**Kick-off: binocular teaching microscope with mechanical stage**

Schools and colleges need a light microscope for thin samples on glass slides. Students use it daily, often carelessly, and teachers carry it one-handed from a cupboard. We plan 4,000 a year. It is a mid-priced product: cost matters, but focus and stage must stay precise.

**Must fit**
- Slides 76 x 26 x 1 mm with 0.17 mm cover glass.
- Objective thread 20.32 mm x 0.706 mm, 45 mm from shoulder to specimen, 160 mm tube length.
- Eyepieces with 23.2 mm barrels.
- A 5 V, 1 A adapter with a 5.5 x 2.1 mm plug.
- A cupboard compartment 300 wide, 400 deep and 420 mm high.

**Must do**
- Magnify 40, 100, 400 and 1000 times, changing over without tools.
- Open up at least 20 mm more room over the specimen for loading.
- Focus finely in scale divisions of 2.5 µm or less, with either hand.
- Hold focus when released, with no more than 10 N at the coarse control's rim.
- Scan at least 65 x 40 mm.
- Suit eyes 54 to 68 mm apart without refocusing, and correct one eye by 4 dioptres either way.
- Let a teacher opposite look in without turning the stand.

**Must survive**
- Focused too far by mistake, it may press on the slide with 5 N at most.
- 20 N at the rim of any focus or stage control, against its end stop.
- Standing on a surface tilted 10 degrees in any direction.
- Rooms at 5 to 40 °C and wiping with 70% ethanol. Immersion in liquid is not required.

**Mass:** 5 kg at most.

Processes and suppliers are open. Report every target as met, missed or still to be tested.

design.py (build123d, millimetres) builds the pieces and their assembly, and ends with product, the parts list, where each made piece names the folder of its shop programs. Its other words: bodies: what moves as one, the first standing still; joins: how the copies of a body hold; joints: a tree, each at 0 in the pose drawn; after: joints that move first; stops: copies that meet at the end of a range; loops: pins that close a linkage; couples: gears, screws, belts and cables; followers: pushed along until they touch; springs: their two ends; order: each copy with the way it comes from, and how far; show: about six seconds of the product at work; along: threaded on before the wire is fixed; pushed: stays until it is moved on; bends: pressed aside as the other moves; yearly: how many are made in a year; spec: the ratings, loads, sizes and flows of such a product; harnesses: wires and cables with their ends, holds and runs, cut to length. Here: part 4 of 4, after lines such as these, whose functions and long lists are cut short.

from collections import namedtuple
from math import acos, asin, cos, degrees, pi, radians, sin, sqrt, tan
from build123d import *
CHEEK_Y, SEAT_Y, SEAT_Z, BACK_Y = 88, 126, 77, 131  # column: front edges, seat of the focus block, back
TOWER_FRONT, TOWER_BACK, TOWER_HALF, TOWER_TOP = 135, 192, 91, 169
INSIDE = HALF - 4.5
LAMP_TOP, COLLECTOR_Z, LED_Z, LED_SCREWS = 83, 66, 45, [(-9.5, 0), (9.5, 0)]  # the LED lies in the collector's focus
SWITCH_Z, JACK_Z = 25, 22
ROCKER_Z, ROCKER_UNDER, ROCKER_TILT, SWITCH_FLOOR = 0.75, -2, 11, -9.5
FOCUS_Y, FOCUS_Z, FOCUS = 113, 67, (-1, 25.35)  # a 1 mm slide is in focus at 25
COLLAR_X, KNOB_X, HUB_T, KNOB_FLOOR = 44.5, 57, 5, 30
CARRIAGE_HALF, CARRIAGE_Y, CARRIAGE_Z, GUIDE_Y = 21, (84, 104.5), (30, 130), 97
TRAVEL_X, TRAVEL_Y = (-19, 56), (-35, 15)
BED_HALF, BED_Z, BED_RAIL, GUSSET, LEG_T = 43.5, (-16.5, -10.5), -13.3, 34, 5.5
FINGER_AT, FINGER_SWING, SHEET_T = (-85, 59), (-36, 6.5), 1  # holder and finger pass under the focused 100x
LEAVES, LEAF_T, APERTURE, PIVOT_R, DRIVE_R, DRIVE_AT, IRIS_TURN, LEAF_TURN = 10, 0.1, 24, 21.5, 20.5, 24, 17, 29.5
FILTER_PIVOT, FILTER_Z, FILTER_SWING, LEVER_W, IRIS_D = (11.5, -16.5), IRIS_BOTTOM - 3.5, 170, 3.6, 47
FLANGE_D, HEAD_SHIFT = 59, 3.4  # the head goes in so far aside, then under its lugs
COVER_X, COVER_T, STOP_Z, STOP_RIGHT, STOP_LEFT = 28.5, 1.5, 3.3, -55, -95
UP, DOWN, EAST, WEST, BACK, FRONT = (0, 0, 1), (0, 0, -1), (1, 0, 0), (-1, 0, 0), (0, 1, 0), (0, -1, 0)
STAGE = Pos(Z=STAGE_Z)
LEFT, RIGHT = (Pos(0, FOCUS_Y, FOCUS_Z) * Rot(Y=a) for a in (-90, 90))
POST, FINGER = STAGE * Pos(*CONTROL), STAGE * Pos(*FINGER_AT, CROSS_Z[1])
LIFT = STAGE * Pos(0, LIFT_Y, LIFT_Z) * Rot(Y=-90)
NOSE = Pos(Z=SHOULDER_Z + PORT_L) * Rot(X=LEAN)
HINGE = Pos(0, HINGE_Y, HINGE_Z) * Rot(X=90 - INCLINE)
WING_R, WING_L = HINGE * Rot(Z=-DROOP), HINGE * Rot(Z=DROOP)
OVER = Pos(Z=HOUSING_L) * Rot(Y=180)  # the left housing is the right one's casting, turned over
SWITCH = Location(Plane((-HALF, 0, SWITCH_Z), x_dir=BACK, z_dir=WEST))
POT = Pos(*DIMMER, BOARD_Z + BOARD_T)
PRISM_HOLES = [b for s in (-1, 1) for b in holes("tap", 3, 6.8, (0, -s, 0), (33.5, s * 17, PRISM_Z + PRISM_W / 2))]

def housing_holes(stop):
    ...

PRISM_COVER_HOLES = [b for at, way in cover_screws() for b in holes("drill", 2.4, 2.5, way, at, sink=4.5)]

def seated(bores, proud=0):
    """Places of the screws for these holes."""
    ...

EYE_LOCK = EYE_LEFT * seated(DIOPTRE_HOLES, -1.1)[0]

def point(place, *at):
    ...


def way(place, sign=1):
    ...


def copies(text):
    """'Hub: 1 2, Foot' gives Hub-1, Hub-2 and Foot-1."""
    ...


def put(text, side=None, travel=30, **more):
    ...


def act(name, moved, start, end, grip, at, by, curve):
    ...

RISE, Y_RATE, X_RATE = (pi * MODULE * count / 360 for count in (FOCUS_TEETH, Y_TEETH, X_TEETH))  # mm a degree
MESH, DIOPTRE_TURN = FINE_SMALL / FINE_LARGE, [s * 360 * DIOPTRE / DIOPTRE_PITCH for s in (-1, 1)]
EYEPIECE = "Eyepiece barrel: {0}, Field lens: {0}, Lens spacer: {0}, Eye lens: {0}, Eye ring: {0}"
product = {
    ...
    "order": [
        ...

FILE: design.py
        {"group": "head", "steps": [
            put("Head body"), put("Hinge pivot", way(HINGE)), put("Pivot nut", path=[way(HINGE, -6), [0, 0, -50]]), put("@head floor", DOWN), put("Floor screw: 1 2 3 4", DOWN),
            *[put(name, way(HINGE), 65) for name in ("Corrector lens", "Right housing", "Left housing", "Hinge washer", "Hinge cap")],
            put("Set screw: 6", way(HINGE * Rot(X=-90))),
            *[step for k, wing, stop, prism in ((0, WING_R, STOP_RIGHT, "@splitter"), (1, WING_L * OVER, -STOP_LEFT, "Rhomboid prism")) for step in (
                put(f"Set screw: {k + 4}", way(wing * seated(housing_holes(stop))[0]), 8), put(prism, way(wing * Rot(Y=90)), 75),
                *[put(f"Prism screw: {2 * k + n + 1}", way(wing * place), 16) for n, place in enumerate(seated(PRISM_HOLES))], put(f"Prism cover: {k + 1}", way(wing * Rot(Y=90)), 40),
                *[put(f"Cover screw: {4 * k + n + 1}", way(wing * place), 8) for n, place in enumerate(seated(PRISM_COVER_HOLES))])],
            put("Eyepiece tube", way(HINGE)), put("@dioptre", way(HINGE)), put("Dioptre ring", way(HINGE))]},
        put("@head", path=[[HEAD_SHIFT, 0, 0], [0, 0, 30]]), put("Head clamp screw", EAST),
        *[step for k in (1, 2) for step in (
            {"group": f"eyepiece {k}", "steps": [put(name, way(HINGE)) for name in EYEPIECE.format(k).split(",")]}, put(f"@eyepiece {k}", way(HINGE)))],
        put("Lock screw: 4", way(EYE_LOCK)), put("Glass slide", UP, 10)],
    "harnesses": [
        {"name": "Lamp leads", "after": "Board screw-5",
         "ends": {"board": {"board": "Driver board-1", "ref": "J3"},
                  "led": {"on": "LED-1", "by": "solder", "at": [0, 7, LED_Z + 1.6], "out": [0, 0.8, 0.6], "row": EAST, "pitch": 3}},
         "runs": [["led", 40, [-1, 16, 48], [-4, 19, 37], "board"]],
         "wires": [["+5V", "board.1", "led.1", "AWG26 red silicone", 0.7], ["LED_K", "board.2", "led.2", "AWG26 black silicone", 0.7]]},
        {"name": "Switch leads", "after": "Switch housing-1",
         "ends": {"board": {"board": "Driver board-1", "ref": "J2"},
                  "switch": {"on": "Switch housing-1", "by": "solder", "at": point(SWITCH, 2.5, 0, -16.5), "out": [0.5, 0.5, 0.7], "row": BACK, "pitch": 5}},
         "runs": [["switch", 95, [-22, 14, 32], [-28, 52, 32], [-18, 50, 38], "board"]],
         "wires": [["+5V", "board.1", "switch.1", "AWG24 orange", 0.7], ["FUSED", "board.3", "switch.2", "AWG24 orange", 0.7]]},
        {"name": "Supply leads", "after": "Power socket-1",
         "ends": {"board": {"board": "Driver board-1", "ref": "J1"},
                  "socket": {"on": "Power socket-1", "by": "solder", "at": [0, TOWER_BACK - 13, JACK_Z], "out": FRONT, "row": EAST, "pitch": 4}},
         "holds": {"notch": {"by": "glue", "on": "Frame-1", "at": [0, (SEAT_Y + BACK_Y) / 2, 28.6], "along": FRONT},
                   "wall": {"by": "glue", "on": "Frame-1", "at": [1.6 - INSIDE, GUIDE_Y, 18], "along": FRONT}},
         "runs": [["socket", 55, "notch", 55, "wall", 95, [-28, 72, 22], [-18, 64, 40], "board"]],
         "wires": [["VIN", "board.1", "socket.1", "AWG24 red", 0.7], ["GND", "board.2", "socket.2", "AWG24 black", 0.7]]}],
    "show": [
        {"move": {"switch": 2 * ROCKER_TILT, "dimmer": 200}, "seconds": 0.5}, {"light": True, "seconds": 0.3},
        {"move": {"turret": 90, "right wing": 28, "left wing": 28, "y knob": -22 / Y_RATE, "x knob": 18 / X_RATE}, "seconds": 1.5},
        {"move": {"coarse": 24 / RISE}, "seconds": 1.5},
        {"move": {"fine": 1250, "coarse": 24 / RISE + 1250 * MESH ** 3, "iris": -12}, "seconds": 1.5},
        {"move": {"x knob": 38 / X_RATE, "y knob": -16 / Y_RATE}, "seconds": 1.2}],
    "spec": {
        "grams": 4600,
        "size": [220, None, None], "volts": 5, "watts": 3.5, "range_c": [5, 40], "wetted": ["Glass slide-1"], "meets": ["water", "ethanol"],
        "mates": [["Turret-1", "RMS nosepiece"], ["Objective mount-1", "RMS objective"], ["Glass slide-1", "slide"]],
        "work": [{"drive": drive, "by": "finger", "out": out, "travel": ends[1] - ends[0], "newtons": newtons}
                 for drive, out, ends, newtons in (("coarse", "focus", FOCUS, 10), ("x knob", "stage x", TRAVEL_X, 1), ("y knob", "stage y", TRAVEL_Y, 1))],
        "acts": [
            act("switch on", "switch", 0, 2 * ROCKER_TILT, "Switch rocker-1", point(SWITCH, 4, 0, 3.3), ["Switch spring-1", copies("Switch plunger, Switch blade")],
                [[0, 2.9], [5, 2.4], [9.5, 1.9], [12.5, -0.3], [2 * ROCKER_TILT, -1.2]]),
            act("set brightness", "dimmer", 0, 200, "Dimmer wheel-1", point(POT, 18, 0, 14), ["wiper grease"], [[0, 7], [10, 6], [200, 6]]),
            act("open the finger", "finger", 0, FINGER_SWING[0], "Finger-1", point(FINGER, -20, -4, 4), ["Finger spring-1"], [[0, 1.3], [FINGER_SWING[0], 3.3]]),
            act("draw the slide out", "slide", 0, 80, "Glass slide-1", point(STAGE, 5, 4, 1), [copies("Glass slide, Stage plate")], [[0, 0.03], [2, 0.02], [80, 0.02]]),
            act("change objective", "turret", 0, 90, "Turret-1", point(NOSE, 32.3, 0, -55), ["Detent spring-1", copies("Detent ball, Turret"), "Wave washer 8-2", "grease"],
                [[0, 25], [1, 120], [3, 30], [87, 30], [89, -40], [90, 25]]),
            act("coarse focus", "coarse", 0, 24 / RISE, "Coarse knob-2", point(RIGHT, 0, -28.8, KNOB_X + 16), ["Tension washer-1", "grease"], [[0, 250], [5, 215], [24 / RISE, 215]]),
            act("fine focus", "fine", 0, 360, "Fine knob-2", point(RIGHT, 0, -15, KNOB_X + 45), ["Wave washer 3-1", "grease"], [[0, 14], [5, 12], [360, 12]]),
            act("scan across", "x knob", 0, 38 / X_RATE, "X knob-1", point(POST, 13, 0, -85), ["Wave washer 4-1", "grease"], [[0, 38], [5, 32], [38 / X_RATE, 32]]),
            act("scan along", "y knob", 0, -22 / Y_RATE, "Y knob-1", point(POST, 14.2, 0, -63), ["Wave washer 8-1", "grease"], [[0, 42], [-5, 35], [-22 / Y_RATE, 35]]),
            act("set eye spacing", "right wing", 0, 28, "Prism cover-1", point(WING_R, 45, 22.2, 25), ["Hinge washer-1", "grease"], [[0, 6], [2, 5], [28, 5]]),
            act("lower condenser", "lift knob", 0, -5 / X_RATE, "Lift knob-1", point(LIFT, 0, -6, GUSSET + 13), ["Wave washer 4-2", "grease"], [[0, 28], [-5, 22], [-5 / X_RATE, 22]]),
            act("close the iris", "iris", 0, -IRIS_TURN, "Iris ring-1", point(STAGE, LEVER_W / 2, -26.5, -48), ["grease on the leaves"], [[0, 13], [-IRIS_TURN, 18]])]},
}
